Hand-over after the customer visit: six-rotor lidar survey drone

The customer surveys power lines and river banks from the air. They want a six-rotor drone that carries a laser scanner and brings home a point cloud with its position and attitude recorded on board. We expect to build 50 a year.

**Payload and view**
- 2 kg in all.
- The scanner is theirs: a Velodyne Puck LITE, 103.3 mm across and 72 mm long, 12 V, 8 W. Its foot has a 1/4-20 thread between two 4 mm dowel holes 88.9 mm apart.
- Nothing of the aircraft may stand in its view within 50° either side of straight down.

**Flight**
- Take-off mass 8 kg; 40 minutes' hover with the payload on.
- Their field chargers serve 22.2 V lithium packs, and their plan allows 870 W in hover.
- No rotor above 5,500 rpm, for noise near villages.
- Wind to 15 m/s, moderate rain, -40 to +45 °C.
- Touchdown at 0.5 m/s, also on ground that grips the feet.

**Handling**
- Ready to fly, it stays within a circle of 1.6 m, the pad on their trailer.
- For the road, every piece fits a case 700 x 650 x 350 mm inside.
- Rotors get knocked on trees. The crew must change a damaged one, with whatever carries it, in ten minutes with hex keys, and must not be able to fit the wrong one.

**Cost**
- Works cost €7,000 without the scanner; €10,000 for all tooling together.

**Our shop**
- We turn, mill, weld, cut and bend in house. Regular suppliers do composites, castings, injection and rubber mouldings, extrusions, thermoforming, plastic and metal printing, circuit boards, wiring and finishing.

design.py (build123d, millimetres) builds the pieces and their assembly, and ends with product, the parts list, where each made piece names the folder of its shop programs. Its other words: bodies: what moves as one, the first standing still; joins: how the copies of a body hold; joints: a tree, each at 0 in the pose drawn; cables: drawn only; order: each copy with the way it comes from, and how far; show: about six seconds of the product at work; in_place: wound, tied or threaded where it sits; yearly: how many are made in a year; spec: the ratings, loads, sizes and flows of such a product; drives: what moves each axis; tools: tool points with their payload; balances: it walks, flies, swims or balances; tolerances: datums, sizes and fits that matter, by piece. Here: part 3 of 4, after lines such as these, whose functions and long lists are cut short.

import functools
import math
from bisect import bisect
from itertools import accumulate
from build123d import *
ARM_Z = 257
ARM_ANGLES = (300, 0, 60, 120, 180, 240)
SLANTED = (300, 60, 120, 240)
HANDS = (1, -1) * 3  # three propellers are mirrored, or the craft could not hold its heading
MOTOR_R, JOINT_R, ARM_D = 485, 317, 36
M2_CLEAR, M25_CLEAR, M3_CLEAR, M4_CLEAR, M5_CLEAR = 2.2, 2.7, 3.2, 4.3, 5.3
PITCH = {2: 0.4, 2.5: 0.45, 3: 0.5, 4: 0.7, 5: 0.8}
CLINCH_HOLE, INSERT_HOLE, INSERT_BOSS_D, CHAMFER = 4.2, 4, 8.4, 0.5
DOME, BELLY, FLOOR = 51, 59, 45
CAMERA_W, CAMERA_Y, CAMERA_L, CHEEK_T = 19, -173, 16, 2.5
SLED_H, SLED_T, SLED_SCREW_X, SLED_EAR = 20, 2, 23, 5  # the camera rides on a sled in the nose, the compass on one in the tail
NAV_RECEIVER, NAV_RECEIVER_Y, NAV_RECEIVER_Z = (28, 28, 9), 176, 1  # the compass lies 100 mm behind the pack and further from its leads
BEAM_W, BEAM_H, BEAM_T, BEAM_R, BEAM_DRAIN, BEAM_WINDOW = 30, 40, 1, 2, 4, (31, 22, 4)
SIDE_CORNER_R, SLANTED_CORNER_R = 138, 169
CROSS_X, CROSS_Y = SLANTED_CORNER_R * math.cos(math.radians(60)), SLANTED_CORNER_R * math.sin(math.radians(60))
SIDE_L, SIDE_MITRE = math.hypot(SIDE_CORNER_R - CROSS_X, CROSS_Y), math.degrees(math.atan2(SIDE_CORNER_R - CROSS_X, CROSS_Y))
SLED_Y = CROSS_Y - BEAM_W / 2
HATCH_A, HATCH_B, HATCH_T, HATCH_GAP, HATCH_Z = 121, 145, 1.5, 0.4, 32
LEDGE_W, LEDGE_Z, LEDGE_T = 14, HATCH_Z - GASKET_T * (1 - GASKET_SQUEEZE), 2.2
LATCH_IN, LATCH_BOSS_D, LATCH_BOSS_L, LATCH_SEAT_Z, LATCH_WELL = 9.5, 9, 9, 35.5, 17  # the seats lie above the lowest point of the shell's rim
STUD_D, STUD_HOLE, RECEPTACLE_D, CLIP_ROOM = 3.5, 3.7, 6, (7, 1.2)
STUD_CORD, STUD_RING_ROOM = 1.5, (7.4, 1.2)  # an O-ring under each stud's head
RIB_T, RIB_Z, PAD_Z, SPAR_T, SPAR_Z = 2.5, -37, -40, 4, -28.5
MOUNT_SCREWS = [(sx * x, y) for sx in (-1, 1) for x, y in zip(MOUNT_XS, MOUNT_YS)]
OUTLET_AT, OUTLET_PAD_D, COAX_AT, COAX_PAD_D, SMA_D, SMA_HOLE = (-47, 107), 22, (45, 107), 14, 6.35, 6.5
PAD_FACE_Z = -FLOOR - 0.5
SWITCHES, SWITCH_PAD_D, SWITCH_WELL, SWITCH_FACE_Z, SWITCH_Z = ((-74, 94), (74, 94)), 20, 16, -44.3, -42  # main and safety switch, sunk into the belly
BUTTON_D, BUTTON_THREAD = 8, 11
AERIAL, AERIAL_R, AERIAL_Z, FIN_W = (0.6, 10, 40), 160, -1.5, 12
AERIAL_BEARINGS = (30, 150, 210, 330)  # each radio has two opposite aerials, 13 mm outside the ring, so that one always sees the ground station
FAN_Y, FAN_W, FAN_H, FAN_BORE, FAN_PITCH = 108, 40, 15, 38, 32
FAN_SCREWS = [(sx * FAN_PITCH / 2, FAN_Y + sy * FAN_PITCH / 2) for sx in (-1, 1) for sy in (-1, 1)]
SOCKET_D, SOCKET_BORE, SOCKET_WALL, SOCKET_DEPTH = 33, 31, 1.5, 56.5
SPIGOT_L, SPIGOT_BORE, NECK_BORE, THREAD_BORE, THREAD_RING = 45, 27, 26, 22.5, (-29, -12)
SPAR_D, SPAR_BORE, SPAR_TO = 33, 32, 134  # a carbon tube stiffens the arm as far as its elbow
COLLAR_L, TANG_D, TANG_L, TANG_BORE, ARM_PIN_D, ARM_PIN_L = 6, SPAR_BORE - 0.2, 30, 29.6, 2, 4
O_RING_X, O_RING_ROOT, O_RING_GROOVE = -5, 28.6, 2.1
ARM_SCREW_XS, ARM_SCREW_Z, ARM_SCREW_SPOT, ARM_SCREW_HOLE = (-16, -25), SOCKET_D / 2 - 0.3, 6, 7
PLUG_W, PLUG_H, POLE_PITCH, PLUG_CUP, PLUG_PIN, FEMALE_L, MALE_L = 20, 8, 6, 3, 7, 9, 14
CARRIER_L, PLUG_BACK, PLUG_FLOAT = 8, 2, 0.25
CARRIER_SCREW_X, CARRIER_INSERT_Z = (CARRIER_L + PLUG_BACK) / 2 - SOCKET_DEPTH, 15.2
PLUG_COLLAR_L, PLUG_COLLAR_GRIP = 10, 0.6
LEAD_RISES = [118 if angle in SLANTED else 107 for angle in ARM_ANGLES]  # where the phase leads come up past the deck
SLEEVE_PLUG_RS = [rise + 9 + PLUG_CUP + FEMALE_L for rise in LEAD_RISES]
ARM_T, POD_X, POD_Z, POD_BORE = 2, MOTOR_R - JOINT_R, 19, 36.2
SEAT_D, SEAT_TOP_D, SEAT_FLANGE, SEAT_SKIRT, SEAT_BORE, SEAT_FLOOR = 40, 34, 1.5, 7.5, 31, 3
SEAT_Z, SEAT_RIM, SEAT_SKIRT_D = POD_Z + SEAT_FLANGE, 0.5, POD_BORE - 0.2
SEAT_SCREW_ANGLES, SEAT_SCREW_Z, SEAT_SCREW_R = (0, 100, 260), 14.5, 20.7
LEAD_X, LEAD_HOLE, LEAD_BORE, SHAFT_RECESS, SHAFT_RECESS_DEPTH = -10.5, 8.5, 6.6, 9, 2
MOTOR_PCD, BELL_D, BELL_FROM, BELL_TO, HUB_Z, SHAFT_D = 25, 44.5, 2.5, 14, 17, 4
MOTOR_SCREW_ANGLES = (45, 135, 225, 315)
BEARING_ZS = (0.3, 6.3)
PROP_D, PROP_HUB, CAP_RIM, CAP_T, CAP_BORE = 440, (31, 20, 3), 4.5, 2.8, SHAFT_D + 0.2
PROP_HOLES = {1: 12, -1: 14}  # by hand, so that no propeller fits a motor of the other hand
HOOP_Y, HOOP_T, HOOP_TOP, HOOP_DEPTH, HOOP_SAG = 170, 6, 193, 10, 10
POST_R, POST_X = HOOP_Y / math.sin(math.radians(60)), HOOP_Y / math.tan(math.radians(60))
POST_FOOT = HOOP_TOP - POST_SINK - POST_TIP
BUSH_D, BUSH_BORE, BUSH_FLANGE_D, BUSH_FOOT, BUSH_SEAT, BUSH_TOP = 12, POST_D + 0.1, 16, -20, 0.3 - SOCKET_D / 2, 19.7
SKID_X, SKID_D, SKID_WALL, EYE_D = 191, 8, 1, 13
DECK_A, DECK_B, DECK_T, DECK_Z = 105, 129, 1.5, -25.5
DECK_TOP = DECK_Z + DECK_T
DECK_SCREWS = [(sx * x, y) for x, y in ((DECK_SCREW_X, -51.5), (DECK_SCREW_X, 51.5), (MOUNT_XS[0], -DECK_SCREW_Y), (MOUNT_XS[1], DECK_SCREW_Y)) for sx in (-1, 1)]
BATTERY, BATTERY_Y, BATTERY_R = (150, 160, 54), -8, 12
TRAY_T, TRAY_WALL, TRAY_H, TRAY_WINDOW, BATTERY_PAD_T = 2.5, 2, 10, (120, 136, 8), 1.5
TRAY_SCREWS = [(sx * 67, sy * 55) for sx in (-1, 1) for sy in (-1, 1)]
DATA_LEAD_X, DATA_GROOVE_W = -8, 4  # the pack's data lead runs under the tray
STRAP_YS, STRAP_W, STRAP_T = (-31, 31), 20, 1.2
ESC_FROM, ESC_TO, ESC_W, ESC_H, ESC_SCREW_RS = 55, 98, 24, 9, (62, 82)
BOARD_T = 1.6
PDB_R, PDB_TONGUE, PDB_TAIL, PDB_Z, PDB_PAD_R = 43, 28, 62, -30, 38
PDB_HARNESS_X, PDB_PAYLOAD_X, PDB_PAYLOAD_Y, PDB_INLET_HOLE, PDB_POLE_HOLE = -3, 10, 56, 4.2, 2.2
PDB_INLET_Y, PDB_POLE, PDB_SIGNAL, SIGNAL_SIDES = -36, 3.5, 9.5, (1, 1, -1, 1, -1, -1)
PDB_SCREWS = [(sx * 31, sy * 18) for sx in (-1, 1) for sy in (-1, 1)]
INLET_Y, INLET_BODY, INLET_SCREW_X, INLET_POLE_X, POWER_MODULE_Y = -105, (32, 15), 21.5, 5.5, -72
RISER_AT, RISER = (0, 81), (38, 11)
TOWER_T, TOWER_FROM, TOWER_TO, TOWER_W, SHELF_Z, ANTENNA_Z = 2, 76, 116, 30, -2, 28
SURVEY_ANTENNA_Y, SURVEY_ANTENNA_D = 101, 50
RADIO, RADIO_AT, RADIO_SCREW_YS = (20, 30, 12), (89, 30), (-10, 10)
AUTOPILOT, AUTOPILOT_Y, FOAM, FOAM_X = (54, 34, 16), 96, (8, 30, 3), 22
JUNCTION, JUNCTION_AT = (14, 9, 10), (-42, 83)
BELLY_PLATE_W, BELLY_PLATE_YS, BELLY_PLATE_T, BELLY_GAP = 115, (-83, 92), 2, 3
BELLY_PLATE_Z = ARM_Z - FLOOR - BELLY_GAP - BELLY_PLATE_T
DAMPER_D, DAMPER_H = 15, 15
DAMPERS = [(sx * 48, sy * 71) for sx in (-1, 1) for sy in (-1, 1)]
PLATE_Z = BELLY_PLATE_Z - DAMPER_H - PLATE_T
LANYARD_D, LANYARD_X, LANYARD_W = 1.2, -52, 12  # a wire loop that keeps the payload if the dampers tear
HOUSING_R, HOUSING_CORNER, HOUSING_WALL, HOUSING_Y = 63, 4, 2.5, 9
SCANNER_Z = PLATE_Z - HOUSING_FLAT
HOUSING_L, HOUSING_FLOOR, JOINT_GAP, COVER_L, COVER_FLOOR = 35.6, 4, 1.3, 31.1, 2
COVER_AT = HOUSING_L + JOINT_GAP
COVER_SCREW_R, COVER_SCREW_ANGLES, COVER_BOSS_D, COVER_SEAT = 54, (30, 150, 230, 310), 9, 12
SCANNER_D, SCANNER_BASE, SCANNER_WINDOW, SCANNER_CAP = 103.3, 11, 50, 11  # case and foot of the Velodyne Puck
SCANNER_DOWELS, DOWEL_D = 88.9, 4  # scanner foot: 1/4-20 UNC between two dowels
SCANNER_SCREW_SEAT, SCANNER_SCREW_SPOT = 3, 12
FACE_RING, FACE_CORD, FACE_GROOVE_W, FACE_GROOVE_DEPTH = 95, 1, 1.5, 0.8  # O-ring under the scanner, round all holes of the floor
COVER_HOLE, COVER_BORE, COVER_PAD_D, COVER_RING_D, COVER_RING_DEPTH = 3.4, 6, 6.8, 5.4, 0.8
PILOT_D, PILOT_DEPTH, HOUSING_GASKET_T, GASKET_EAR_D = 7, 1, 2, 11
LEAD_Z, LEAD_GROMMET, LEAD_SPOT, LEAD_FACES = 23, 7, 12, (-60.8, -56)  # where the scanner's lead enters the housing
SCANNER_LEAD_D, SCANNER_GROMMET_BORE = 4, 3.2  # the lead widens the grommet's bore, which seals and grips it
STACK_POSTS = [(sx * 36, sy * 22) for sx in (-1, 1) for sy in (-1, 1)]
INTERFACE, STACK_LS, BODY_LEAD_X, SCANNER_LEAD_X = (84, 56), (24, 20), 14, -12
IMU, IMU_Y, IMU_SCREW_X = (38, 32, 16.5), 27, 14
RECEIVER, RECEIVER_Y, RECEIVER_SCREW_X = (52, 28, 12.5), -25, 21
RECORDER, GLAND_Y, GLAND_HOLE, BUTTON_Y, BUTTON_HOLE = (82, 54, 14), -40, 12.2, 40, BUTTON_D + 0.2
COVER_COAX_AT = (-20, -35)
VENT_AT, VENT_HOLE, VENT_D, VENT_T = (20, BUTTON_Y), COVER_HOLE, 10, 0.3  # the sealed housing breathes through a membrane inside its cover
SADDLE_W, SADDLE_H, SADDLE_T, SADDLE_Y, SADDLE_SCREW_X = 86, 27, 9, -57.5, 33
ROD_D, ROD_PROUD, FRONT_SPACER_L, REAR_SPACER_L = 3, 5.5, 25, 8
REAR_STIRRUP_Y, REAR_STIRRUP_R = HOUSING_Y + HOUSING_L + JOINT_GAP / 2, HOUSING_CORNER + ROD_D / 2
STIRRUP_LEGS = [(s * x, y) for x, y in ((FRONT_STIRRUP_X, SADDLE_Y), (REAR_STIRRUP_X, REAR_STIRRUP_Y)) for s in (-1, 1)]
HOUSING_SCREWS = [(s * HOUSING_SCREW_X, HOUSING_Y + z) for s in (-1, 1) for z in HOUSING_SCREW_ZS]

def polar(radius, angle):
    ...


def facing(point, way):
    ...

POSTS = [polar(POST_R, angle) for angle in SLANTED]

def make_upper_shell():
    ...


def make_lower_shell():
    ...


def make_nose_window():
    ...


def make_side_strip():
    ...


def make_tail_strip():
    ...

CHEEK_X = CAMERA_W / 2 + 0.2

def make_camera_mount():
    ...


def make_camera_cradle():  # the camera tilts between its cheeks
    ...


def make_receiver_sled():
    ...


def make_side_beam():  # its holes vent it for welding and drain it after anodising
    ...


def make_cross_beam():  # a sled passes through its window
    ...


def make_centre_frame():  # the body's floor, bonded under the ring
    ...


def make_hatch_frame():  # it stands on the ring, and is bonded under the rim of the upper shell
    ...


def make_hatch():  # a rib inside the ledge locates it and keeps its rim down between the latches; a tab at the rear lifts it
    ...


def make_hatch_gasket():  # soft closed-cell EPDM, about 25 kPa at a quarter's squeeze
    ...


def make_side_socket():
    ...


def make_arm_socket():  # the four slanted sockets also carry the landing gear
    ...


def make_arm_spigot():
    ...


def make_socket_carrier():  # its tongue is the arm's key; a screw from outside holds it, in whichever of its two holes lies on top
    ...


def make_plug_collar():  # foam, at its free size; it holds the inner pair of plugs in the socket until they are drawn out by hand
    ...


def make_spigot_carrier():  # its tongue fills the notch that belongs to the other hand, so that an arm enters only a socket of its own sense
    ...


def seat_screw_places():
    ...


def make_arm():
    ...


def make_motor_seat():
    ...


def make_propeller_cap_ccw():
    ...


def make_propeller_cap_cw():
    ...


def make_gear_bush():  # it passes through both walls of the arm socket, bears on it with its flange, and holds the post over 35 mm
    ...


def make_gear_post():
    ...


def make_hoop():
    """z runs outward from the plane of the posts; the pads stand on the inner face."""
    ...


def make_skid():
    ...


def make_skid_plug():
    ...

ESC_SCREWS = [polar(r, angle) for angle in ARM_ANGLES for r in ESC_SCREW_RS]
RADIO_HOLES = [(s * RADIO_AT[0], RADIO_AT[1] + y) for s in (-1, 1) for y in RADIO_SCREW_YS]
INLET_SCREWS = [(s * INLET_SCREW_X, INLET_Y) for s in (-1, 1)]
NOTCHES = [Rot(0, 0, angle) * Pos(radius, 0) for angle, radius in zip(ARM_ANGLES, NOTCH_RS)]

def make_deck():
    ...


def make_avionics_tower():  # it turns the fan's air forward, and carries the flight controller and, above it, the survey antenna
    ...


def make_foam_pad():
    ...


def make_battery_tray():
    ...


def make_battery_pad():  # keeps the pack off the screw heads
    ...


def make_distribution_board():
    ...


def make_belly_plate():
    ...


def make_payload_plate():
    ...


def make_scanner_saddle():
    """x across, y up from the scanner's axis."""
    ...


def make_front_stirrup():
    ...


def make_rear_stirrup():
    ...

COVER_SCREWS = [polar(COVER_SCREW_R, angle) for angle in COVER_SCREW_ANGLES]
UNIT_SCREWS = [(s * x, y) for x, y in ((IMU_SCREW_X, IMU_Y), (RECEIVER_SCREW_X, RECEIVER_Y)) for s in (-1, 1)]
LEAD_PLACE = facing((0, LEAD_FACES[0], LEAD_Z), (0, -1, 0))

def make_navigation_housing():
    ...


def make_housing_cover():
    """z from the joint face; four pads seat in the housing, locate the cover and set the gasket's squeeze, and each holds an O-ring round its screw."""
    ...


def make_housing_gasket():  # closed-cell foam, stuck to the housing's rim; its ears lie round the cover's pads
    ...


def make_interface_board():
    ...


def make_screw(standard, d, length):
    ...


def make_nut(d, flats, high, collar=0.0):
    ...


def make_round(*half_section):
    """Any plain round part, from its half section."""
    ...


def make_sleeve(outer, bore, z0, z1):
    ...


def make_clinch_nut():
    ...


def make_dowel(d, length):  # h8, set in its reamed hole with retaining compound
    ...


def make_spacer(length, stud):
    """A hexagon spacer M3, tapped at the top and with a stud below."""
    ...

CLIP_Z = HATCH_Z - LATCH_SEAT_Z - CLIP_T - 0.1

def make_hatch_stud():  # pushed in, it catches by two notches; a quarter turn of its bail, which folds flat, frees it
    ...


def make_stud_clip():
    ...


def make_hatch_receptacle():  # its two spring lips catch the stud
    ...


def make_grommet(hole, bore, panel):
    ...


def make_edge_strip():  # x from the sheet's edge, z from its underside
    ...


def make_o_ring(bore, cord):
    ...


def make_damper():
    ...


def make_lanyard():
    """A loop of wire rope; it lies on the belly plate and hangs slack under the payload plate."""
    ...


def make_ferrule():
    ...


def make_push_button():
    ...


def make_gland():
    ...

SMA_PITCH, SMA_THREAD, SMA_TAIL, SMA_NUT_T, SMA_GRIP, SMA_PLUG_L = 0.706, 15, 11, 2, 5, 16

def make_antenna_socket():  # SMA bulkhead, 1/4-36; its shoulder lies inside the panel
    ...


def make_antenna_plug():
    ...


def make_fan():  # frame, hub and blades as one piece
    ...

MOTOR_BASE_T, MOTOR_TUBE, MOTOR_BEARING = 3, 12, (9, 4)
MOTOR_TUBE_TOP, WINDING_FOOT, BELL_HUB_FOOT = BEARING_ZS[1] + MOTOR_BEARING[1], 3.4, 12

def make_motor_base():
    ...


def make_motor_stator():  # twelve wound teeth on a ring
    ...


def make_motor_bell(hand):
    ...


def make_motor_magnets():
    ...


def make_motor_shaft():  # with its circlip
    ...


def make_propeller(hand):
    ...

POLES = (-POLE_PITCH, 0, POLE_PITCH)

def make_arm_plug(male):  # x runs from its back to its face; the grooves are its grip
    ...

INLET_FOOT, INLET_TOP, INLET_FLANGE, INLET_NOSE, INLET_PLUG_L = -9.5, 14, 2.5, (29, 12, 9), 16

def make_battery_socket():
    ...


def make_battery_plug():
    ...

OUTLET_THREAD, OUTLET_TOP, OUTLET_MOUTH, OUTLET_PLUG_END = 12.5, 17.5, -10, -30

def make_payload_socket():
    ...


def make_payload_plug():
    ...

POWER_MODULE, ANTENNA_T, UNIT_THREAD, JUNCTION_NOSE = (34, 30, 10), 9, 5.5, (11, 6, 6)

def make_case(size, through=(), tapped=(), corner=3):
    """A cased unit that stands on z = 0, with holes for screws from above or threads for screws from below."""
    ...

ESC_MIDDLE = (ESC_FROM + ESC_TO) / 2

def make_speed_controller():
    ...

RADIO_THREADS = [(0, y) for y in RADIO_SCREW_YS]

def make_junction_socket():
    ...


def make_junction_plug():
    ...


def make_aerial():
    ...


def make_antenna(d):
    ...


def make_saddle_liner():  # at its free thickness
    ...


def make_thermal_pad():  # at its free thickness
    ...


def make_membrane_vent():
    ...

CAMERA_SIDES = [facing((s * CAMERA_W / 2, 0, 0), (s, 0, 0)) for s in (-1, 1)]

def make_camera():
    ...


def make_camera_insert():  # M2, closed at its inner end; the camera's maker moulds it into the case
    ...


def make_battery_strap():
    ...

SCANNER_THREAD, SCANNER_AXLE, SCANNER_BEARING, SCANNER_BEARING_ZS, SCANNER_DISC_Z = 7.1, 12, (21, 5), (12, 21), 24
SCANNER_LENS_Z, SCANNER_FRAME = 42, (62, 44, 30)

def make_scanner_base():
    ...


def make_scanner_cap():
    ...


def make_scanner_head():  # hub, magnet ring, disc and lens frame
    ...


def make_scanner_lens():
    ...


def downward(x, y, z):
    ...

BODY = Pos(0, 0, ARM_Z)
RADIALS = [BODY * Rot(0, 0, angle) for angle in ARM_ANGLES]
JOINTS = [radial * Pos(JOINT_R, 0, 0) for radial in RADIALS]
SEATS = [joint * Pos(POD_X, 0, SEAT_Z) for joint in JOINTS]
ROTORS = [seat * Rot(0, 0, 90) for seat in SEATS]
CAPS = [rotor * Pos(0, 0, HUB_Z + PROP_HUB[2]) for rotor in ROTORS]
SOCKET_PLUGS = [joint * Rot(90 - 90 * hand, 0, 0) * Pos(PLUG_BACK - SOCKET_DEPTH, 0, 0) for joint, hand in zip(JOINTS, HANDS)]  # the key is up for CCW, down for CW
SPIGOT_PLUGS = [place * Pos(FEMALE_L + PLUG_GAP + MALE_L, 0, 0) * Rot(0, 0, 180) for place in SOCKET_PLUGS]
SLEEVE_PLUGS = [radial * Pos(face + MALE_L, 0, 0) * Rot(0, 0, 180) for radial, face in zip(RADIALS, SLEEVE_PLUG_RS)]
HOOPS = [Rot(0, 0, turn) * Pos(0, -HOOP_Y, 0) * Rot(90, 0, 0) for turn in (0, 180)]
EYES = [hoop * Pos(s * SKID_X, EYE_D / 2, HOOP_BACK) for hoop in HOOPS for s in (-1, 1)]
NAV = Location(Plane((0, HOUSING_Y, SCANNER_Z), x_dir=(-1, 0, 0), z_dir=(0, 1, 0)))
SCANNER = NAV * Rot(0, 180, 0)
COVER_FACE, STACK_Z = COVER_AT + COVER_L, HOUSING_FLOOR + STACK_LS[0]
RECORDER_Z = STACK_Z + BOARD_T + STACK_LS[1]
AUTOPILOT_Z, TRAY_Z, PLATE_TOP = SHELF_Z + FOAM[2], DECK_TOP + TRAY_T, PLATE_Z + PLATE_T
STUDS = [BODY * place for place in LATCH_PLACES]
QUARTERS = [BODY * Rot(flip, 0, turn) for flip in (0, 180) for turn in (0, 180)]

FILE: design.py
SLED_SCREWS = [BODY * facing((sx * SLED_SCREW_X, sy * SLED_Y, 0), (0, -sy, 0)) for sy in (-1, 1) for sx in (-1, 1)]
COAX_PORTS = [(BODY * Pos(*COAX_AT, PAD_Z), PAD_Z - PAD_FACE_Z), (NAV * downward(*COVER_COAX_AT, COVER_FACE - COVER_FLOOR), COVER_FLOOR)]  # place, panel
STIRRUP_SPACERS = (FRONT_SPACER_L,) * 2 + (REAR_SPACER_L,) * 2

if __name__ == "__main__":
    side_strip, socket_carrier, spigot, spigot_carrier = make_side_strip(), make_socket_carrier(), make_arm_spigot(), make_spigot_carrier()
    side_beam, cross_beam, plug_collar, edge_strip, stud_ring = make_side_beam(), make_cross_beam(), make_plug_collar(), make_edge_strip(), make_o_ring(STUD_D, STUD_CORD)
    socket, side_socket, spar, arm_pin = make_arm_socket(), make_side_socket(), make_sleeve(SPAR_D, SPAR_BORE, COLLAR_L, SPAR_TO - 0.5), make_dowel(ARM_PIN_D, ARM_PIN_L)
    arm, seat, gear_bush, post = make_arm(), make_motor_seat(), make_gear_bush(), make_gear_post()
    left_bell, right_bell, left_cap, right_cap = make_motor_bell(1), make_motor_bell(-1), make_propeller_cap_ccw(), make_propeller_cap_cw()
    hoop, skid, skid_plug, foam_pad = make_hoop(), make_skid(), make_skid_plug(), make_foam_pad()
    motor_base, stator, magnets, shaft = make_motor_base(), make_motor_stator(), make_motor_magnets(), make_motor_shaft()
    motor_bearing, scanner_bearing = make_sleeve(MOTOR_BEARING[0], SHAFT_D, 0, MOTOR_BEARING[1]), make_sleeve(SCANNER_BEARING[0], SCANNER_AXLE, 0, SCANNER_BEARING[1])
    left_propeller, right_propeller, female_plug, male_plug = make_propeller(1), make_propeller(-1), make_arm_plug(False), make_arm_plug(True)
    o_ring, lead_grommet, controller, aerial, strap = make_o_ring(28, 1.5), make_grommet(LEAD_HOLE, LEAD_BORE, SEAT_FLOOR), make_speed_controller(), make_aerial(), make_battery_strap()
    frame_insert, mount_insert, standoff, clinch_nut = make_sleeve(INSERT_HOLE, 3, -5, 0), make_sleeve(5, 4, -8, 0), make_sleeve(CLINCH_HOLE, 3, 0, 6), make_clinch_nut()
    lower_spacer, upper_spacer, radio = make_spacer(STACK_LS[0], 3.5), make_spacer(STACK_LS[1], 6), make_case(RADIO, tapped=RADIO_THREADS)
    damper, dowel, lens, button, cover_ring = make_damper(), make_dowel(DOWEL_D, 8), make_scanner_lens(), make_push_button(), make_o_ring(3, 1)
    stud, stud_clip, receptacle, antenna_socket, antenna_plug = make_hatch_stud(), make_stud_clip(), make_hatch_receptacle(), make_antenna_socket(), make_antenna_plug()

    lock_nut, jam_nut, button_nut, antenna_nut = make_nut(3, 5.5, 2.4, 1.6), make_nut(3, 5.5, 2.4), make_nut(BUTTON_D, 13, 4), make_nut(SMA_D, 8, SMA_NUT_T)
    front_spacer, rear_spacer, camera_insert = make_sleeve(6, M3_CLEAR, 0, FRONT_SPACER_L), make_sleeve(6, M3_CLEAR, 0, REAR_SPACER_L), make_camera_insert()
    assembly = Compound(children=[
        BODY * make_centre_frame(),  # Centre frame-1
        *[quarter * Pos(SIDE_CORNER_R, 0, 0) * Rot(0, 0, 90 + SIDE_MITRE) * side_beam for quarter in QUARTERS],  # Side beam
        *[BODY * Rot(0, 0, turn) * Pos(0, -CROSS_Y, 0) * cross_beam for turn in (0, 180)],  # Cross beam
        BODY * make_hatch_frame(),  # Hatch frame-1
        BODY * make_upper_shell(),  # Upper shell-1
        BODY * make_lower_shell(),  # Lower shell-1
        *[quarter * side_strip for quarter in QUARTERS],  # Side strip
        BODY * make_tail_strip(),  # Tail strip-1
        BODY * make_camera_mount(),  # Camera mount-1
        BODY * make_nose_window(),  # Nose window-1
        BODY * make_camera_cradle(),  # Camera cradle-1
        BODY * Pos(0, CAMERA_Y, 0) * make_camera(),  # Camera-1
        *[BODY * Pos(0, CAMERA_Y, 0) * side * camera_insert for side in CAMERA_SIDES],  # Camera insert
        *[BODY * facing((s * (CHEEK_X + CHEEK_T), CAMERA_Y, 0), (s, 0, 0)) * make_screw(4762, 2, 6) for s in (-1, 1)],  # Camera screw, thread lock
        BODY * make_receiver_sled(),  # Receiver sled-1
        BODY * Pos(0, NAV_RECEIVER_Y, NAV_RECEIVER_Z) * make_case(NAV_RECEIVER),  # Navigation receiver-1
        *[place * downward(0, 0, -BEAM_T) * clinch_nut for place in SLED_SCREWS],  # Sled nut
        *[place * Pos(0, 0, SLED_T) * make_screw(7380, 3, 6) for place in SLED_SCREWS],  # Sled screw, thread lock
        *[BODY * Rot(0, 0, bearing) * Pos(AERIAL_R, 0, AERIAL_Z) * aerial for bearing in AERIAL_BEARINGS],  # Aerial
        *[BODY * Pos(x, y, DECK_Z) * frame_insert for x, y in DECK_SCREWS],  # Frame insert
        *[BODY * downward(x, y, -FLOOR - BELLY_GAP) * mount_insert for x, y in MOUNT_SCREWS],  # Mount insert
        BODY * Pos(*OUTLET_AT, PAD_FACE_Z) * make_payload_socket(),  # Payload socket-1
        BODY * Pos(*OUTLET_AT, PAD_Z) * make_nut(12, 18, 6),  # Socket nut-1
        *[place * antenna_socket for place, _ in COAX_PORTS],  # Antenna socket
        *[place * downward(0, 0, -panel) * antenna_nut for place, panel in COAX_PORTS],  # Antenna nut
        *[place * Pos(0, 0, -SMA_THREAD) * antenna_plug for place, _ in COAX_PORTS],  # Antenna plug
        BODY * downward(*SWITCHES[0], SWITCH_Z) * button,  # Main switch-1
        BODY * downward(*SWITCHES[1], SWITCH_Z) * button,  # Safety switch-1
        *[BODY * Pos(x, y, RIB_Z) * button_nut for x, y in SWITCHES],  # Switch nut
        BODY * Pos(0, 0, LEDGE_Z) * make_hatch_gasket(),  # Hatch gasket-1
        BODY * make_hatch(),  # Hatch-1
        *[place * Pos(0, 0, HATCH_Z - LATCH_BOSS_L) * receptacle for place in STUDS],  # Hatch receptacle
        *[place * Pos(0, 0, LATCH_SEAT_Z) * stud for place in STUDS],  # Hatch stud
        *[place * Pos(0, 0, LATCH_SEAT_Z - STUD_RING_ROOM[1] / 2) * stud_ring for place in STUDS],  # Stud O-ring
        *[place * Pos(0, 0, LATCH_SEAT_Z + CLIP_Z) * Rot(0, 0, 90) * stud_clip for place in STUDS],  # Stud clip

        *[joint * socket for joint, angle in zip(JOINTS, ARM_ANGLES) if angle in SLANTED],  # Arm socket
        *[joint * side_socket for joint, angle in zip(JOINTS, ARM_ANGLES) if angle not in SLANTED],  # Side socket
        *[place * male_plug for place in SLEEVE_PLUGS],  # Sleeve plug
        *[place * Pos((MALE_L - PLUG_COLLAR_L) / 2, 0, 0) * Rot(0, 90, 0) * plug_collar for place in SLEEVE_PLUGS],  # Plug collar
        *[place * Pos(FEMALE_L + MALE_L, 0, 0) * Rot(0, 0, 180) * female_plug for place in SLEEVE_PLUGS],  # Controller plug
        *[place * socket_carrier for place in SOCKET_PLUGS],  # Socket carrier
        *[joint * Pos(CARRIER_SCREW_X, 0, CARRIER_INSERT_Z) * frame_insert for joint in JOINTS],  # Carrier insert
        *[joint * Pos(CARRIER_SCREW_X, 0, ARM_SCREW_Z) * make_screw(7380, 3, 5) for joint in JOINTS],  # Carrier screw, thread lock
        *[place * female_plug for place in SOCKET_PLUGS],  # Socket plug
        *[joint * spigot for joint in JOINTS],  # Arm spigot
        *[place * spigot_carrier for place in SPIGOT_PLUGS],  # Spigot carrier
        *[place * male_plug for place in SPIGOT_PLUGS],  # Spigot plug
        *[joint * Pos(O_RING_X, 0, 0) * Rot(0, 90, 0) * o_ring for joint in JOINTS],  # Arm O-ring
        *[joint * Pos(x, 0, ARM_SCREW_Z) * make_screw(7380, 3, 5) for joint in JOINTS for x in ARM_SCREW_XS],  # Arm screw, thread lock
        *[joint * arm for joint in JOINTS],  # Arm
        *[joint * Rot(0, 90, 0) * spar for joint in JOINTS],  # Arm spar
        *[joint * downward(COLLAR_L / 2, 0, ARM_D / 2) * arm_pin for joint in JOINTS],  # Arm pin
        *[place * seat for place in SEATS],  # Motor seat
        *[joint * place * make_screw(10642, 2.5, 6) for joint in JOINTS for place in seat_screw_places()],  # Seat screw, thread lock
        *[place * Pos(LEAD_X, 0, 0) * lead_grommet for place in SEATS],  # Lead grommet
        *[place * motor_base for place in SEATS],  # Motor base
        *[place * stator for place in SEATS],  # Motor stator
        *[place * Pos(0, 0, z) * motor_bearing for place in SEATS for z in BEARING_ZS],  # Motor bearing
        *[place * downward(*polar(MOTOR_PCD / 2, angle), -SEAT_FLOOR) * make_screw(7380, 3, 6) for place in SEATS for angle in MOTOR_SCREW_ANGLES],  # Motor screw, thread lock
        *[rotor * left_bell for rotor, hand in zip(ROTORS, HANDS) if hand > 0],  # Motor bell CCW
        *[rotor * right_bell for rotor, hand in zip(ROTORS, HANDS) if hand < 0],  # Motor bell CW
        *[rotor * magnets for rotor in ROTORS],  # Motor magnet ring
        *[rotor * shaft for rotor in ROTORS],  # Motor shaft
        *[rotor * Pos(0, 0, HUB_Z) * left_propeller for rotor, hand in zip(ROTORS, HANDS) if hand > 0],  # Propeller CCW
        *[rotor * Pos(0, 0, HUB_Z) * right_propeller for rotor, hand in zip(ROTORS, HANDS) if hand < 0],  # Propeller CW
        *[place * left_cap for place, hand in zip(CAPS, HANDS) if hand > 0],  # Propeller cap CCW
        *[place * right_cap for place, hand in zip(CAPS, HANDS) if hand < 0],  # Propeller cap CW
        *[place * Pos(s * PROP_HOLES[hand] / 2, 0, CAP_T) * make_screw(10642, 3, 10) for place, hand in zip(CAPS, HANDS) for s in (-1, 1)],  # Cap screw, thread lock

        *[BODY * Pos(x, y, 0) * gear_bush for x, y in POSTS],  # Gear bush
        *[Pos(x, y, POST_FOOT) * post for x, y in POSTS],  # Gear post
        *[BODY * Pos(x, y, BUSH_TOP) * make_screw(10642, 4, 12) for x, y in POSTS],  # Post screw, thread lock
        *[place * hoop for place in HOOPS],  # Hoop
        *[downward(x, y, HOOP_TOP - HOOP_DEPTH) * make_screw(7380, 5, 10) for x, y in POSTS],  # Hoop screw, thread lock
        *[Pos(s * SKID_X, 0, EYE_D / 2) * Rot(90, 0, 0) * skid for s in (-1, 1)],  # Skid
        *[eye * skid_plug for eye in EYES],  # Skid plug
        *[eye * Pos(0, 0, HOOP_T) * make_screw(7380, 3, 12) for eye in EYES],  # Skid screw, thread lock

        BODY * Pos(0, 0, DECK_Z) * make_deck(),  # Deck-1
        *[BODY * Pos(0, 0, DECK_Z) * notch * edge_strip for notch in NOTCHES],  # Edge strip
        *[BODY * Pos(x, y, DECK_TOP) * make_screw(7380, 3, 6) for x, y in DECK_SCREWS],  # Deck screw, thread lock
        *[BODY * downward(x, y, DECK_TOP) * standoff for x, y in PDB_SCREWS],  # Standoff
        *[BODY * downward(x, y, DECK_Z) * clinch_nut for x, y in TRAY_SCREWS + INLET_SCREWS],  # Clinch nut
        BODY * Pos(0, 0, PDB_Z) * Rot(0, 180, 0) * make_distribution_board(),  # Distribution board-1
        *[BODY * downward(x, y, PDB_Z - BOARD_T) * make_screw(7380, 3, 6) for x, y in PDB_SCREWS],  # Board screw, thread lock
        *[radial * downward(ESC_MIDDLE, 0, DECK_Z) * controller for radial in RADIALS],  # Speed controller
        *[BODY * Pos(x, y, DECK_TOP) * make_screw(7380, 3, 6) for x, y in ESC_SCREWS],  # Controller screw, thread lock
        BODY * downward(0, POWER_MODULE_Y, DECK_Z) * make_case(POWER_MODULE),  # Power module-1
        BODY * Pos(0, INLET_Y, DECK_TOP) * make_battery_socket(),  # Battery socket-1
        *[BODY * Pos(x, y, DECK_TOP + INLET_FLANGE) * make_screw(7380, 3, 6) for x, y in INLET_SCREWS],  # Inlet screw, thread lock
        BODY * Pos(0, 0, DECK_TOP) * make_battery_tray(),  # Battery tray-1
        *[BODY * Pos(x, y, TRAY_Z - 0.1) * make_screw(10642, 3, 6) for x, y in TRAY_SCREWS],  # Tray screw, thread lock
        BODY * Pos(-RADIO_AT[0], RADIO_AT[1], DECK_TOP) * radio,  # Data radio-1
        BODY * Pos(*RADIO_AT, DECK_TOP) * radio,  # Video transmitter-1
        *[BODY * downward(x, y, DECK_Z) * make_screw(7380, 3, 6) for x, y in RADIO_HOLES],  # Radio screw, thread lock
        BODY * Pos(*JUNCTION_AT, DECK_TOP) * make_junction_socket(),  # Junction socket-1
        BODY * Pos(*JUNCTION_AT, DECK_TOP + JUNCTION[2]) * make_junction_plug(),  # Junction plug-1
        BODY * Pos(0, FAN_Y, DECK_Z - FAN_H) * make_fan(),  # Fan-1
        *[BODY * downward(x, y, DECK_Z - FAN_H) * make_screw(7380, 3, 25) for x, y in FAN_SCREWS],  # Fan screw, thread lock
        BODY * make_avionics_tower(),  # Avionics tower-1
        *[BODY * downward(x, y, DECK_TOP) * frame_insert for x, y in FAN_SCREWS],  # Tower insert
        BODY * Pos(0, SURVEY_ANTENNA_Y, ANTENNA_Z) * make_antenna(SURVEY_ANTENNA_D),  # Survey antenna-1
        *[BODY * Pos(s * FOAM_X, AUTOPILOT_Y, SHELF_Z) * foam_pad for s in (-1, 1)],  # Foam pad
        BODY * Pos(0, AUTOPILOT_Y, AUTOPILOT_Z) * make_case(AUTOPILOT),  # Flight controller-1
        BODY * Pos(0, BATTERY_Y, TRAY_Z) * make_battery_pad(),  # Battery pad-1
        BODY * Pos(0, BATTERY_Y, TRAY_Z + BATTERY_PAD_T) * make_case(BATTERY, corner=BATTERY_R),  # Battery-1
        *[BODY * Pos(0, y, DECK_Z) * strap for y in STRAP_YS],  # Battery strap
        BODY * Pos(0, INLET_Y, DECK_TOP + INLET_TOP) * make_battery_plug(),  # Battery plug-1

        Pos(0, 0, BELLY_PLATE_Z) * make_belly_plate(),  # Belly plate-1
        *[downward(x, y, BELLY_PLATE_Z) * make_screw(7380, 4, 10) for x, y in MOUNT_SCREWS],  # Mount screw, thread lock
        *[Pos(x, y, PLATE_TOP) * damper for x, y in DAMPERS],  # Damper
        *[Pos(x, y, BELLY_PLATE_Z + BELLY_PLATE_T) * make_screw(7380, 4, 6) for x, y in DAMPERS],  # Upper damper screw, thread lock
        *[downward(x, y, PLATE_Z) * make_screw(7380, 4, 6) for x, y in DAMPERS],  # Lower damper screw, thread lock
        Pos(LANYARD_X, 0, BELLY_PLATE_Z + BELLY_PLATE_T) * make_lanyard(),  # Lanyard-1
        Pos(LANYARD_X, LANYARD_W / 2, BELLY_PLATE_Z - DAMPER_H / 2) * make_ferrule(),  # Ferrule-1
        Pos(0, 0, PLATE_Z) * make_payload_plate(),  # Payload plate-1
        NAV * Pos(0, 0, SADDLE_Y - HOUSING_Y) * make_scanner_saddle(),  # Scanner saddle-1
        NAV * Pos(0, 0, SADDLE_Y - HOUSING_Y) * make_saddle_liner(),  # Saddle liner-1
        *[Pos(s * SADDLE_SCREW_X, SADDLE_Y, PLATE_TOP) * make_screw(7380, 4, 10) for s in (-1, 1)],  # Saddle screw, thread lock
        NAV * Pos(0, 0, SADDLE_Y - HOUSING_Y) * make_front_stirrup(),  # Front stirrup-1
        NAV * Pos(0, 0, REAR_STIRRUP_Y - HOUSING_Y) * make_rear_stirrup(),  # Rear stirrup-1
        *[Pos(x, y, PLATE_TOP) * lock_nut for x, y in STIRRUP_LEGS],  # Stirrup nut
        *[downward(x, y, PLATE_Z) * front_spacer for x, y in STIRRUP_LEGS[:2]],  # Front spacer
        *[downward(x, y, PLATE_Z) * rear_spacer for x, y in STIRRUP_LEGS[2:]],  # Rear spacer
        *[downward(x, y, PLATE_Z - length) * jam_nut for (x, y), length in zip(STIRRUP_LEGS, STIRRUP_SPACERS)],  # Jam nut
        NAV * make_navigation_housing(),  # Navigation housing-1
        *[Pos(x, y, PLATE_TOP) * make_screw(7380, 4, 8) for x, y in HOUSING_SCREWS],  # Housing screw, thread lock
        NAV * Pos(0, 0, HOUSING_L) * make_housing_gasket(),  # Housing gasket-1
        *[NAV * Pos(x, y, HOUSING_L - PILOT_DEPTH + COVER_RING_DEPTH / 2) * cover_ring for x, y in COVER_SCREWS],  # Cover O-ring
        NAV * Pos(0, 0, COVER_AT) * make_housing_cover(),  # Housing cover-1
        *[NAV * Pos(x, y, HOUSING_L + COVER_SEAT) * make_screw(4762, 3, 20) for x, y in COVER_SCREWS],  # Cover screw, thread lock
        NAV * Pos(0, GLAND_Y, COVER_FACE) * make_gland(),  # Cable gland-1
        NAV * downward(0, GLAND_Y, COVER_FACE - COVER_FLOOR) * make_nut(12, 18, 6),  # Gland nut-1
        NAV * Pos(0, BUTTON_Y, COVER_FACE) * button,  # Record button-1
        NAV * downward(0, BUTTON_Y, COVER_FACE - COVER_FLOOR) * button_nut,  # Button nut-1
        NAV * downward(*VENT_AT, COVER_FACE - COVER_FLOOR) * make_membrane_vent(),  # Membrane vent-1
        NAV * LEAD_PLACE * make_grommet(LEAD_GROMMET, SCANNER_GROMMET_BORE, LEAD_FACES[1] - LEAD_FACES[0]),  # Scanner grommet-1
        BODY * Pos(*OUTLET_AT, PAD_FACE_Z) * make_payload_plug(),  # Payload plug-1
        NAV * Pos(0, IMU_Y, HOUSING_FLOOR) * make_case(IMU, [(s * IMU_SCREW_X, 0) for s in (-1, 1)]),  # Inertial unit-1
        *[NAV * Pos(x, y, HOUSING_FLOOR + IMU[2]) * make_screw(7380, 3, 20) for x, y in UNIT_SCREWS[:2]],  # Inertial unit screw, thread lock
        NAV * Pos(0, RECEIVER_Y, HOUSING_FLOOR) * make_case(RECEIVER, [(s * RECEIVER_SCREW_X, 0) for s in (-1, 1)]),  # Survey receiver-1
        *[NAV * Pos(x, y, HOUSING_FLOOR + RECEIVER[2]) * make_screw(7380, 3, 16) for x, y in UNIT_SCREWS[2:]],  # Receiver screw, thread lock
        *[NAV * Pos(x, y, HOUSING_FLOOR) * lower_spacer for x, y in STACK_POSTS],  # Lower spacer
        NAV * Pos(0, 0, STACK_Z) * make_interface_board(),  # Interface board-1
        *[NAV * Pos(x, y, STACK_Z + BOARD_T) * upper_spacer for x, y in STACK_POSTS],  # Upper spacer
        NAV * Pos(0, 0, RECORDER_Z) * make_case(RECORDER, STACK_POSTS),  # Recorder-1
        *[NAV * Pos(x, y, RECORDER_Z + RECORDER[2]) * make_screw(7380, 3, 20) for x, y in STACK_POSTS],  # Recorder screw, thread lock
        NAV * Pos(0, 0, (RECORDER_Z + RECORDER[2] + COVER_FACE - COVER_FLOOR) / 2) * make_thermal_pad(),  # Thermal pad-1
        *[NAV * Pos(s * SCANNER_DOWELS / 2, 0, HOUSING_FLOOR - 8) * dowel for s in (-1, 1)],  # Scanner dowel
        NAV * Pos(0, 0, FACE_GROOVE_DEPTH / 2) * make_o_ring(FACE_RING, FACE_CORD),  # Scanner O-ring-1
        NAV * Pos(0, 0, SCANNER_SCREW_SEAT) * make_screw(4762, 6.35, 9.5),  # Scanner screw, thread lock-1
        SCANNER * make_scanner_base(),  # Scanner base-1
        SCANNER * make_sleeve(SCANNER_D - 1, SCANNER_D - 5, SCANNER_BASE, SCANNER_BASE + SCANNER_WINDOW),  # Scanner window-1
        SCANNER * make_scanner_cap(),  # Scanner cap-1
        SCANNER * make_sleeve(80, 30, 5, 5 + BOARD_T),  # Scanner base board-1
        SCANNER * make_round((14, 10), (28, 10), (28, 20), (16, 20), (16, 11), (14, 11)),  # Scanner stator-1
        *[SCANNER * Pos(0, 0, z) * scanner_bearing for z in SCANNER_BEARING_ZS],  # Scanner bearing
        SCANNER * make_scanner_head(),  # Scanner head-1
        *[SCANNER * facing((s * 15, -SCANNER_FRAME[1] / 2, SCANNER_LENS_Z), (0, -1, 0)) * lens for s in (-1, 1)],  # Scanner lens
        SCANNER * Pos(0, 0, SCANNER_DISC_Z + 3 + SCANNER_FRAME[2]) * make_sleeve(84, 8, 0, BOARD_T),  # Scanner head board-1
    ])


# ---------------------------------------------------------------- product

GREY, BLACK, RED = "#a3a7ba paint", "#29292b anodised aluminium", "#d20f2d anodised aluminium"
ALLOY, STRONG_ALLOY, SHEET_ALLOY = "aluminium 6061-T6", "aluminium 7075-T6", "aluminium 5052-H32"
MOTOR = f"brushless outrunner motor 4008 380 rpm/V 24 V 500 W, sensorless, propeller threads {PROP_HOLES[1]} apart, or {PROP_HOLES[-1]} on clockwise motors"
LIDAR = "lidar scanner 16 channels 12 V 8 W, with brushless direct-drive motor and encoder"
CAMERA = "micro camera 19 x 19, 12 V 1 W, with brass M2 inserts in its sides"
BUTTON = "sealed push button M8 x 0.75, 24 V 0.5 A"
STAINLESS = "stainless steel"
SEALING_SCREW = "button head sealing screw M3 x 5 with an O-ring held under its head"
ROPE = "stainless wire rope 1.2 with crimp sleeve"
ARMS = range(1, 7)
SOCKETS = ("Arm socket-1", "Side socket-1", "Arm socket-2", "Arm socket-3", "Side socket-2", "Arm socket-4")
BEAMS = ("Cross beam-1", "Side beam-3", "Side beam-1", "Cross beam-2", "Side beam-4", "Side beam-2")  # each ends at the socket of the same place in that list
ABOVE, BELOW, AHEAD, BEHIND = [0, 0, 1], [0, 0, -1], [0, -1, 0], [0, 1, 0]


def made(name, material, finish, **more):
    return {name: {"folder": name.lower().replace(" ", "_"), "material": material, "finish": finish, **more}}


def bought(name, sold_as, finish=None, material=None, grams=None, **more):
    known = {"finish": finish, "material": material, "grams": grams}
    return {name: {"bought": sold_as, **{word: value for word, value in known.items() if value}, **more}}


def screws(sold_as, *uses, finish="blackened steel", material=STAINLESS):
    # The lock on every screw is a dry nylon patch, as liquid locks would crack the polycarbonate
    return {f"{use} screw, thread lock": {"bought": sold_as, "finish": finish, "material": material} for use in uses}


def threads(male, d, z0, z1, spots=((0, 0),), pitch=None):
    return [{"male": male, "d": d, "pitch": pitch or PITCH[d], "from": [x, y, z0], "to": [x, y, z1]} for x, y in spots]


def copies(name, count, first=1):
    return [f"{name}-{k}" for k in range(first, first + count)]


def of_arm(k, name, count=1):
    return copies(name, count, (k - 1) * count + 1)


def of_hand(k, name):
    return f"{name} {'CCW' if HANDS[k - 1] > 0 else 'CW'}-{(k + 1) // 2}"


def put(names, way, travel):
    return {"put": [names] if isinstance(names, str) else names, "from": list(way), "travel": travel}


def group(name, first, *steps):
    return {"group": name, "steps": [{"put": [first]}, *steps]}


def bearing_of(k, turn=0):
    return [*polar(1, ARM_ANGLES[k - 1] + turn), 0]


def lead(place, d, colour, *corners):
    """A cable through corners, each rounded to five diameters or as far as there is room."""
    points = [(place * Pos(*corner)).position for corner in corners]
    legs = [b - a for a, b in zip(points, points[1:])]
    rooms = [leg.length * (0.95 if k in (0, len(legs) - 1) else 0.48) for k, leg in enumerate(legs)]
    through = [(points[0], legs[0].normalized())]
    for k, corner in enumerate(points[1:-1]):
        before, after = legs[k].normalized(), legs[k + 1].normalized()
        half = math.radians(before.get_angle(after)) / 2
        reach = min(5 * d * math.tan(half), rooms[k], rooms[k + 1])
        if half > 0.4:
            crown = corner + (after - before).normalized() * reach * math.tan(half / 2)
            through += [(corner - before * reach, before), (crown, (before + after).normalized()), (corner + after * reach, after)]
        else:
            through.append((corner, (before + after).normalized()))
    through.append((points[-1], legs[-1].normalized()))
    return {"d": d, "finish": f"{colour} rubber", "through": [["airframe", [round(v, 2) for v in at], [round(v, 3) for v in way]] for at, way in through]}


def coil(start, pitch, radius, phase, quarters):
    """Corners of a slack winding round the x axis."""
    return [(start + pitch * step / 4, *polar(radius, phase + 90 * step)) for step in range(quarters + 1)]


def arm_leads(k):
    """Supply and signal from the board to a speed controller; its three phases to the plugs in the socket's inner end, through the socket, and through the arm to the stator."""
    radial, joint, pads, low = RADIALS[k - 1], JOINTS[k - 1], PDB_Z - BOARD_T, DECK_Z - ESC_H / 2
    rise, face = LEAD_RISES[k - 1], SLEEVE_PLUG_RS[k - 1]
    leads = [lead(radial, d, colour, (PDB_PAD_R, y, pads - d / 2), (ESC_FROM, y, pads - d / 2))
             for d, colour, y in ((3, "red", -PDB_POLE), (3, "black", PDB_POLE), (1.6, "white", SIGNAL_SIDES[k - 1] * PDB_SIGNAL))]
    for y, phase, turn, colour in zip(POLES, (180, 270, 0), (60, 180, 300), ("yellow", "blue", "black")):
        leads.append(lead(radial, 3, colour, (ESC_TO, y, low), (rise, y, low), (rise, y, 0), (face - FEMALE_L - PLUG_CUP, y, 0)))
        beside = (y * 1.7, 0) if y else (-10, -5)  # the gear bush
        leads.append(lead(radial, 3, colour, (face + MALE_L + PLUG_CUP, y, 0), (face + 26, y, 0), (POST_R - 8, *beside), (POST_R + 5, *beside),
                          *coil(POST_R + 14, 13, 15.5, phase + 60, 7), (JOINT_R - SOCKET_DEPTH - 5, y, 0),
                          (JOINT_R - SOCKET_DEPTH + PLUG_BACK - PLUG_CUP, y, 0)))  # slack to draw either plug 40 mm out of its end of the socket, and solder on a new one
        dx, dy = polar(1.75, turn)
        leads.append(lead(joint, 3, colour, (MALE_L + PLUG_CUP - SPIGOT_L, y, 0), (-4, y, 0), *coil(24, 48, 12, phase, 6), (POD_X - 44, 2 * dy, -2 * dx),
                          (POD_X + LEAD_X + dx, dy, -dx), (POD_X + LEAD_X + dx, dy, SEAT_Z + WINDING_FOOT)))  # slack to lift the motor with its seat out of the pod
    return leads

def supply_leads(x, colour, exit_x, crown):
    """One pole from the battery in an arch to its plug, which lifts 50 mm; from the socket to the power module; and from there to the board."""
    plug_top, level, pads = DECK_TOP + INLET_TOP + INLET_PLUG_L, DECK_Z - POWER_MODULE[2] / 2, PDB_Z - BOARD_T - 2.5
    front, rear, exit_z = POWER_MODULE_Y - POWER_MODULE[1] / 2, POWER_MODULE_Y + POWER_MODULE[1] / 2, -10
    return [lead(BODY, 5, colour, (exit_x, BATTERY_Y - BATTERY[1] / 2, exit_z), (exit_x, INLET_Y, exit_z), (exit_x, INLET_Y, crown), (x, INLET_Y, crown), (x, INLET_Y, plug_top)),
            lead(BODY, 5, colour, (x, INLET_Y + INLET_BODY[1] / 2, level), (x, front, level)),
            lead(BODY, 5, colour, (x, rear, level - 1), (x, rear + 13, pads), (x, PDB_INLET_Y, pads))]


def battery_data_leads():
    """Four cores for the pack's protection board and thermistor: in an arch to the plug's signal pins, and from the socket under the tray to the flight controller."""
    plug_top, level, riser, exit_x, pins_x = DECK_TOP + INLET_TOP + INLET_PLUG_L, DECK_TOP + TRAY_T / 2, RISER_AT[1] + 2, 40, 12
    return [lead(BODY, 2, "green", (exit_x, BATTERY_Y - BATTERY[1] / 2, -10), (exit_x, INLET_Y, -10), (exit_x, INLET_Y, 32), (pins_x, INLET_Y, 32), (pins_x, INLET_Y, plug_top)),
            lead(BODY, 2, "green", (DATA_LEAD_X, INLET_Y + INLET_BODY[1] / 2, level), (DATA_LEAD_X, riser, level), (DATA_LEAD_X, riser, level + 15), (DATA_LEAD_X, riser, AUTOPILOT_Z))]


def deck_leads():
    """What is wired while the deck is out."""
    riser, module, side, level = RISER_AT[1] + 2, POWER_MODULE_Y + POWER_MODULE[1] / 2, AUTOPILOT[0] / 2, AUTOPILOT_Z + AUTOPILOT[2] / 2
    junction, radio = JUNCTION_AT[0] + JUNCTION[0] / 2, RADIO_AT[1] + RADIO[1] / 2
    return [
        lead(BODY, 4.5, "black", (PDB_HARNESS_X, PDB_TAIL, -33.4), (PDB_HARNESS_X, riser, -33.4), (PDB_HARNESS_X, riser, SHELF_Z - TOWER_T), (PDB_HARNESS_X, riser, AUTOPILOT_Z)),  # board to flight controller
        lead(BODY, 2, "grey", (9, module, -28), (9, riser, -28), (9, riser, AUTOPILOT_Z)),  # power module to flight controller
        lead(BODY, 1.4, "blue", (4, riser, AUTOPILOT_Z), (4, riser, -28.5), (4, FAN_Y - FAN_W / 2, -28.5)),  # flight controller to fan
        lead(BODY, 3, "red", (PDB_PAYLOAD_X, PDB_PAYLOAD_Y, -33.1), (PDB_PAYLOAD_X, 72, -38.5), (-10, 75, -38.5), (-12, 84, -19), (junction, 84, -19)),  # board to junction
        lead(BODY, 1.6, "white", (-14.5, module, -28), (-14, 76, -29), (-15, 80.5, -21), (junction, 80.5, -21)),  # power module to junction
        *[lead(BODY, 2.5, "grey", (s * side, 82, level + 4), (s * 82, 78, level + 4), (s * 82, 60, -18), (s * 82, radio, -18)) for s in (-1, 1)],  # to the radios
        lead(BODY, 2.5, "brown", (SURVEY_ANTENNA_D / 2, SURVEY_ANTENNA_Y, ANTENNA_Z + 3), (*COAX_AT, ANTENNA_Z + 3), (*COAX_AT, PAD_Z + SMA_TAIL)),  # survey antenna
    ]


def hull_leads():
    """What stays in the hull ends in plugs above the deck: at the junction, on the radios' tops and in the flight controller's end faces."""
    (x, y), plug_top, outlet, terminals = JUNCTION_AT, DECK_TOP + 2 * JUNCTION[2], PAD_FACE_Z + OUTLET_TOP, SWITCH_Z + 19
    side, level, radio_top, receiver = AUTOPILOT[0] / 2, AUTOPILOT_Z + AUTOPILOT[2] / 2, DECK_TOP + RADIO[2], NAV_RECEIVER_Z + NAV_RECEIVER[2] / 2
    leads = [
        lead(BODY, 3, "red", (x + 2, y, plug_top), (x + 2, y, 7), (OUTLET_AT[0] + 2, OUTLET_AT[1] - 2, 7), (OUTLET_AT[0] + 2, OUTLET_AT[1] - 2, outlet)),  # payload's supply
        lead(BODY, 2, "white", (x - 3, y, plug_top), (x - 3, y, 6), (*SWITCHES[0], 6), (*SWITCHES[0], terminals)),  # main switch
        lead(BODY, 2, "white", (side, 90, level), (*SWITCHES[1], level), (*SWITCHES[1], terminals)),  # safety switch
        lead(BODY, 2.5, "grey", (-side, 109, level), (OUTLET_AT[0] + 2, OUTLET_AT[1] + 2, level), (OUTLET_AT[0] + 2, OUTLET_AT[1] + 2, outlet)),  # payload's data
        lead(BODY, 2.5, "grey", (side, 105, level), (38, 105, level), (38, 122, level), (0, 122, receiver), (0, NAV_RECEIVER_Y - NAV_RECEIVER[1] / 2, receiver)),  # navigation receiver
        lead(BODY, 2, "black", (0, CAMERA_Y + CAMERA_L / 2, 0), (0, -122, 0), (24, -118, 12), (70, -100, 12), (92, -62, 12), (85, 20, 12), (85, 20, radio_top)),  # camera
    ]
    over = BEAM_H / 2 + 1.3
    for bearing in AERIAL_BEARINGS:  # the rear aerials belong to the radio beside them, the front ones to the radio across, round the nose
        (east, north), film = (math.copysign(1, v) for v in polar(1, bearing)), AERIAL_R + AERIAL[0] + 0.2
        way = east * north
        start = [(Rot(0, 0, bearing) * Pos(radius, way * aside, z)).position
                 for radius, aside, z in ((film, AERIAL[1] / 2, AERIAL_Z), (film, 13, AERIAL_Z), (film - 6, 13, 10), (film - 6, 13, over + 1.6), (HATCH_A + 4 + 0.9 * way, 13, over + 1.6))]
        along = [(way * (HATCH_A - 3 + 0.9 * way) * math.cos(t), (HATCH_B - 3 + 0.9 * way) * math.sin(t), over) for t in map(math.radians, range(225, 350, 15))] * (north < 0)
        socket = (way * (RADIO_AT[0] + 5), RADIO_AT[1] + north * 8)
        leads.append(lead(BODY, 1.4, "grey", *start, *along, (*socket, over), (*socket, radio_top)))
    return leads


def payload_leads():
    edge_x, edge_y, sockets, gland, base = INTERFACE[0] / 2, INTERFACE[1] / 2, STACK_Z + BOARD_T + 2.5, COVER_FACE - 8, -SCANNER_BASE / 2
    plug, belly = ARM_Z + PAD_FACE_Z + OUTLET_PLUG_END - SCANNER_Z, OUTLET_AT[1] - HOUSING_Y
    coax, inner, recorder = SMA_THREAD + SMA_PLUG_L - SMA_GRIP, COVER_FACE - COVER_FLOOR, RECORDER_Z + RECORDER[2] / 2
    return [
        lead(NAV, 6, "black", (-OUTLET_AT[0], plug, belly), (-OUTLET_AT[0], plug - 22, belly), (10, 0, COVER_FACE + 48), (0, GLAND_Y, COVER_FACE + 48), (0, GLAND_Y, gland)),  # body to gland
        lead(NAV, 2.5, "brown", (-COAX_AT[0], ARM_Z + PAD_Z - coax - SCANNER_Z, belly), (-COAX_AT[0], 20, belly), (-30, -10, inner + coax + 16), (*COVER_COAX_AT, inner + coax + 16),
             (*COVER_COAX_AT, inner + coax)),  # survey antenna, body to cover
        lead(NAV, SCANNER_LEAD_D, "black", (0, -SCANNER_D / 2, base), (0, -76.5, base), (0, -76.5, LEAD_Z), (0, -46, LEAD_Z), (SCANNER_LEAD_X, -36.5, sockets),
             (SCANNER_LEAD_X, -edge_y, sockets)),  # scanner
        lead(NAV, 2, "grey", (0, 38, HOUSING_FLOOR + IMU[2]), (0, 38, sockets), (0, edge_y, sockets)),  # inertial unit
        lead(NAV, 2, "grey", (15, RECEIVER_Y + RECEIVER[1] / 2, 10), (15, 0, 10), (50, 0, 10), (50, 0, sockets), (edge_x, 0, sockets)),  # receiver
        lead(NAV, 2.5, "grey", (-edge_x, 0, sockets), (-51, 0, sockets), (-51, 0, recorder), (-RECORDER[0] / 2, 0, recorder)),  # recorder
        # the cover's leads lie in loops, and are plugged in while it stands 60 mm off
        lead(NAV, 3, "red", (1, GLAND_Y - 1, gland), (1, GLAND_Y - 1, 48), (24, -45, 50), (24, -33, 34), (-14, -34, 40), (-14, -50, 38), (BODY_LEAD_X, -50, sockets),
             (BODY_LEAD_X, -edge_y, sockets)),  # supply and data to the interface board
        lead(NAV, 2, "brown", (*COVER_COAX_AT, inner - SMA_TAIL), (*COVER_COAX_AT, 44), (-34, -32, 44), (-48, -26, 44), (-49, -7, 40), (-51, -9, 16), (-36, -34, 23), (-14, -35, 26),
             (-14, -35, HOUSING_FLOOR + RECEIVER[2])),  # antenna to receiver
        lead(NAV, 2, "grey", (0, GLAND_Y + 2, gland), (0, GLAND_Y + 2, 53), (14, -32, 53), (34, -32, 44), (48, -26, 44), (48, 16, 41), (49, 16, recorder),
             (52, -14, recorder), (RECORDER[0] / 2, -14, recorder)),  # USB, by which the survey is read out at the payload's plug
        *[lead(NAV, 1.2, "white", (s * 2, BUTTON_Y, COVER_FACE - 19), (s * 2, BUTTON_Y, 38), (s * 30, BUTTON_Y, 38), (s * 30, BUTTON_Y, recorder), (s * 12, 48, recorder),
               (s * 12, RECORDER[1] / 2, recorder)) for s in (-1, 1)],  # record button
    ]


def socket_steps(k):
    """A socket's leads go in with the carrier from the mouth; their inner plug gets its foam collar, and is pushed back into the socket."""
    out = bearing_of(k)
    return [group(f"carrier {k}", f"Socket carrier-{k}", put(f"Carrier insert-{k}", ABOVE, 10), put(f"Socket plug-{k}", out, 25)), put(f"@carrier {k}", out, 75),
            group(f"inner plug {k}", f"Sleeve plug-{k}", put(f"Plug collar-{k}", bearing_of(k, 180), 25)), put(f"@inner plug {k}", bearing_of(k, 180), 45)]


def arm_steps(k):
    """An arm is built aside from its motor seat, and plugged in."""
    out, inward = bearing_of(k), bearing_of(k, 180)
    motor = [*(f"Motor {part}-{k}" for part in ("base", "stator", "magnet ring", "shaft")), of_hand(k, "Motor bell"), *of_arm(k, "Motor bearing", 2)]
    return [group(f"arm {k}", f"Motor seat-{k}", put(f"Lead grommet-{k}", ABOVE, 10), put(motor, ABOVE, 20), put(of_arm(k, "Motor screw, thread lock", 4), BELOW, 20),
                  put(f"Arm-{k}", BELOW, 30), *(put(screw, bearing_of(k, turn), 15) for screw, turn in zip(of_arm(k, "Seat screw, thread lock", 3), SEAT_SCREW_ANGLES)),
                  put(f"Arm spar-{k}", inward, 140), put(f"Arm spigot-{k}", inward, 40), put(f"Arm pin-{k}", ABOVE, 10), put(f"Spigot carrier-{k}", inward, 20),
                  put(f"Spigot plug-{k}", inward, 25), put(f"Arm O-ring-{k}", inward, 55)),
            put(f"@arm {k}", out, 70)]


def by_hatch(name, at, rise, inward):
    """What lies under the ledge leaves its seat upright, goes toward the middle, and out by the hatch."""
    aside = [*(Vector(at).normalized() * -inward)]
    return {"put": [name], "path": [*[[0, 0, rise]] * bool(rise), aside, [0, 0, 2 * DOME]]}


SCANNER_FIXED = ["Scanner base-1", "Scanner window-1", "Scanner cap-1", "Scanner base board-1", "Scanner stator-1", *copies("Scanner bearing", 2)]
SCANNER_TURNING = ["Scanner head-1", "Scanner head board-1", *copies("Scanner lens", 2)]
SEAM_PIECES = [*copies("Side strip", 4), "Tail strip-1", "Camera mount-1"]
SPIN = {f"rotor {k}": 1800 for k in ARMS}

product = {
    "name": "Hexacopter lidar survey drone",
    "yearly": 50,
    "pieces": {
        **made("Centre frame", "PA12", "#9a9eae plastic"), **made("Upper shell", "PC", GREY), **made("Lower shell", "PC", GREY),
        **made("Side beam", ALLOY, "aluminium"), **made("Cross beam", ALLOY, "aluminium"), **made("Hatch frame", "PA12", "#9a9eae plastic"),
        **made("Side strip", "PA12", "white plastic"), **made("Tail strip", "PA12", "white plastic"), **made("Camera mount", "PA12", "black plastic"),
        **made("Nose window", "PC", "#17181c plastic"),  # smoked sheet, through which the camera sees
        **made("Camera cradle", "PA12", "black plastic"), **made("Receiver sled", "PA12", "white plastic"), **made("Hatch", "PA12", GREY), **made("Hatch gasket", "foam", "black foam"),
        **made("Arm socket", ALLOY, "aluminium"), **made("Side socket", ALLOY, "aluminium"), **made("Arm spigot", ALLOY, "aluminium"), **made("Arm", "PA12", "#333335 paint"),
        **made("Socket carrier", "PA12", "white plastic"), **made("Spigot carrier", "PA12", "white plastic"), **made("Plug collar", "foam", "grey foam"),
        **made("Motor seat", ALLOY, BLACK), **made("Propeller cap CCW", ALLOY, BLACK), **made("Propeller cap CW", ALLOY, BLACK),
        **made("Gear bush", STRONG_ALLOY, BLACK), **made("Gear post", STRONG_ALLOY, BLACK),
        **made("Hoop", STRONG_ALLOY, BLACK), **made("Skid", STRONG_ALLOY, BLACK), **made("Skid plug", ALLOY, BLACK),
        **made("Deck", ALLOY, "aluminium"), **made("Avionics tower", "PA12", "white plastic"), **made("Foam pad", "foam", "grey foam"),
        **made("Battery tray", "PA12", "white plastic"), **made("Battery pad", "foam", "grey foam"),
        **made("Distribution board", "FR4", "green plastic"), **made("Interface board", "FR4", "green plastic"),
        **made("Belly plate", SHEET_ALLOY, BLACK), **made("Payload plate", SHEET_ALLOY, BLACK), **made("Scanner saddle", ALLOY, BLACK),
        **made("Front stirrup", "stainless steel 304", "#1c1c1e paint"), **made("Rear stirrup", "stainless steel 304", "#1c1c1e paint"),
        **made("Navigation housing", ALLOY, RED), **made("Housing cover", ALLOY, RED), **made("Housing gasket", "foam", "black foam"),

        **bought("Motor base", MOTOR, "#141415 paint", "aluminium", 7,
                 threads=threads(False, 3, 0, MOTOR_BASE_T, [polar(MOTOR_PCD / 2, angle) for angle in MOTOR_SCREW_ANGLES])),
        **bought("Motor stator", MOTOR, "copper", "steel", 50), **bought("Motor bearing", MOTOR, "steel", "steel", 1),
        **bought("Motor bell CCW", MOTOR, "#141415 paint", "aluminium", 18, threads=threads(False, 3, HUB_Z, BELL_HUB_FOOT, [(s * PROP_HOLES[1] / 2, 0) for s in (-1, 1)])),
        **bought("Motor bell CW", MOTOR, "#141415 paint", "aluminium", 18, threads=threads(False, 3, HUB_Z, BELL_HUB_FOOT, [(s * PROP_HOLES[-1] / 2, 0) for s in (-1, 1)])),
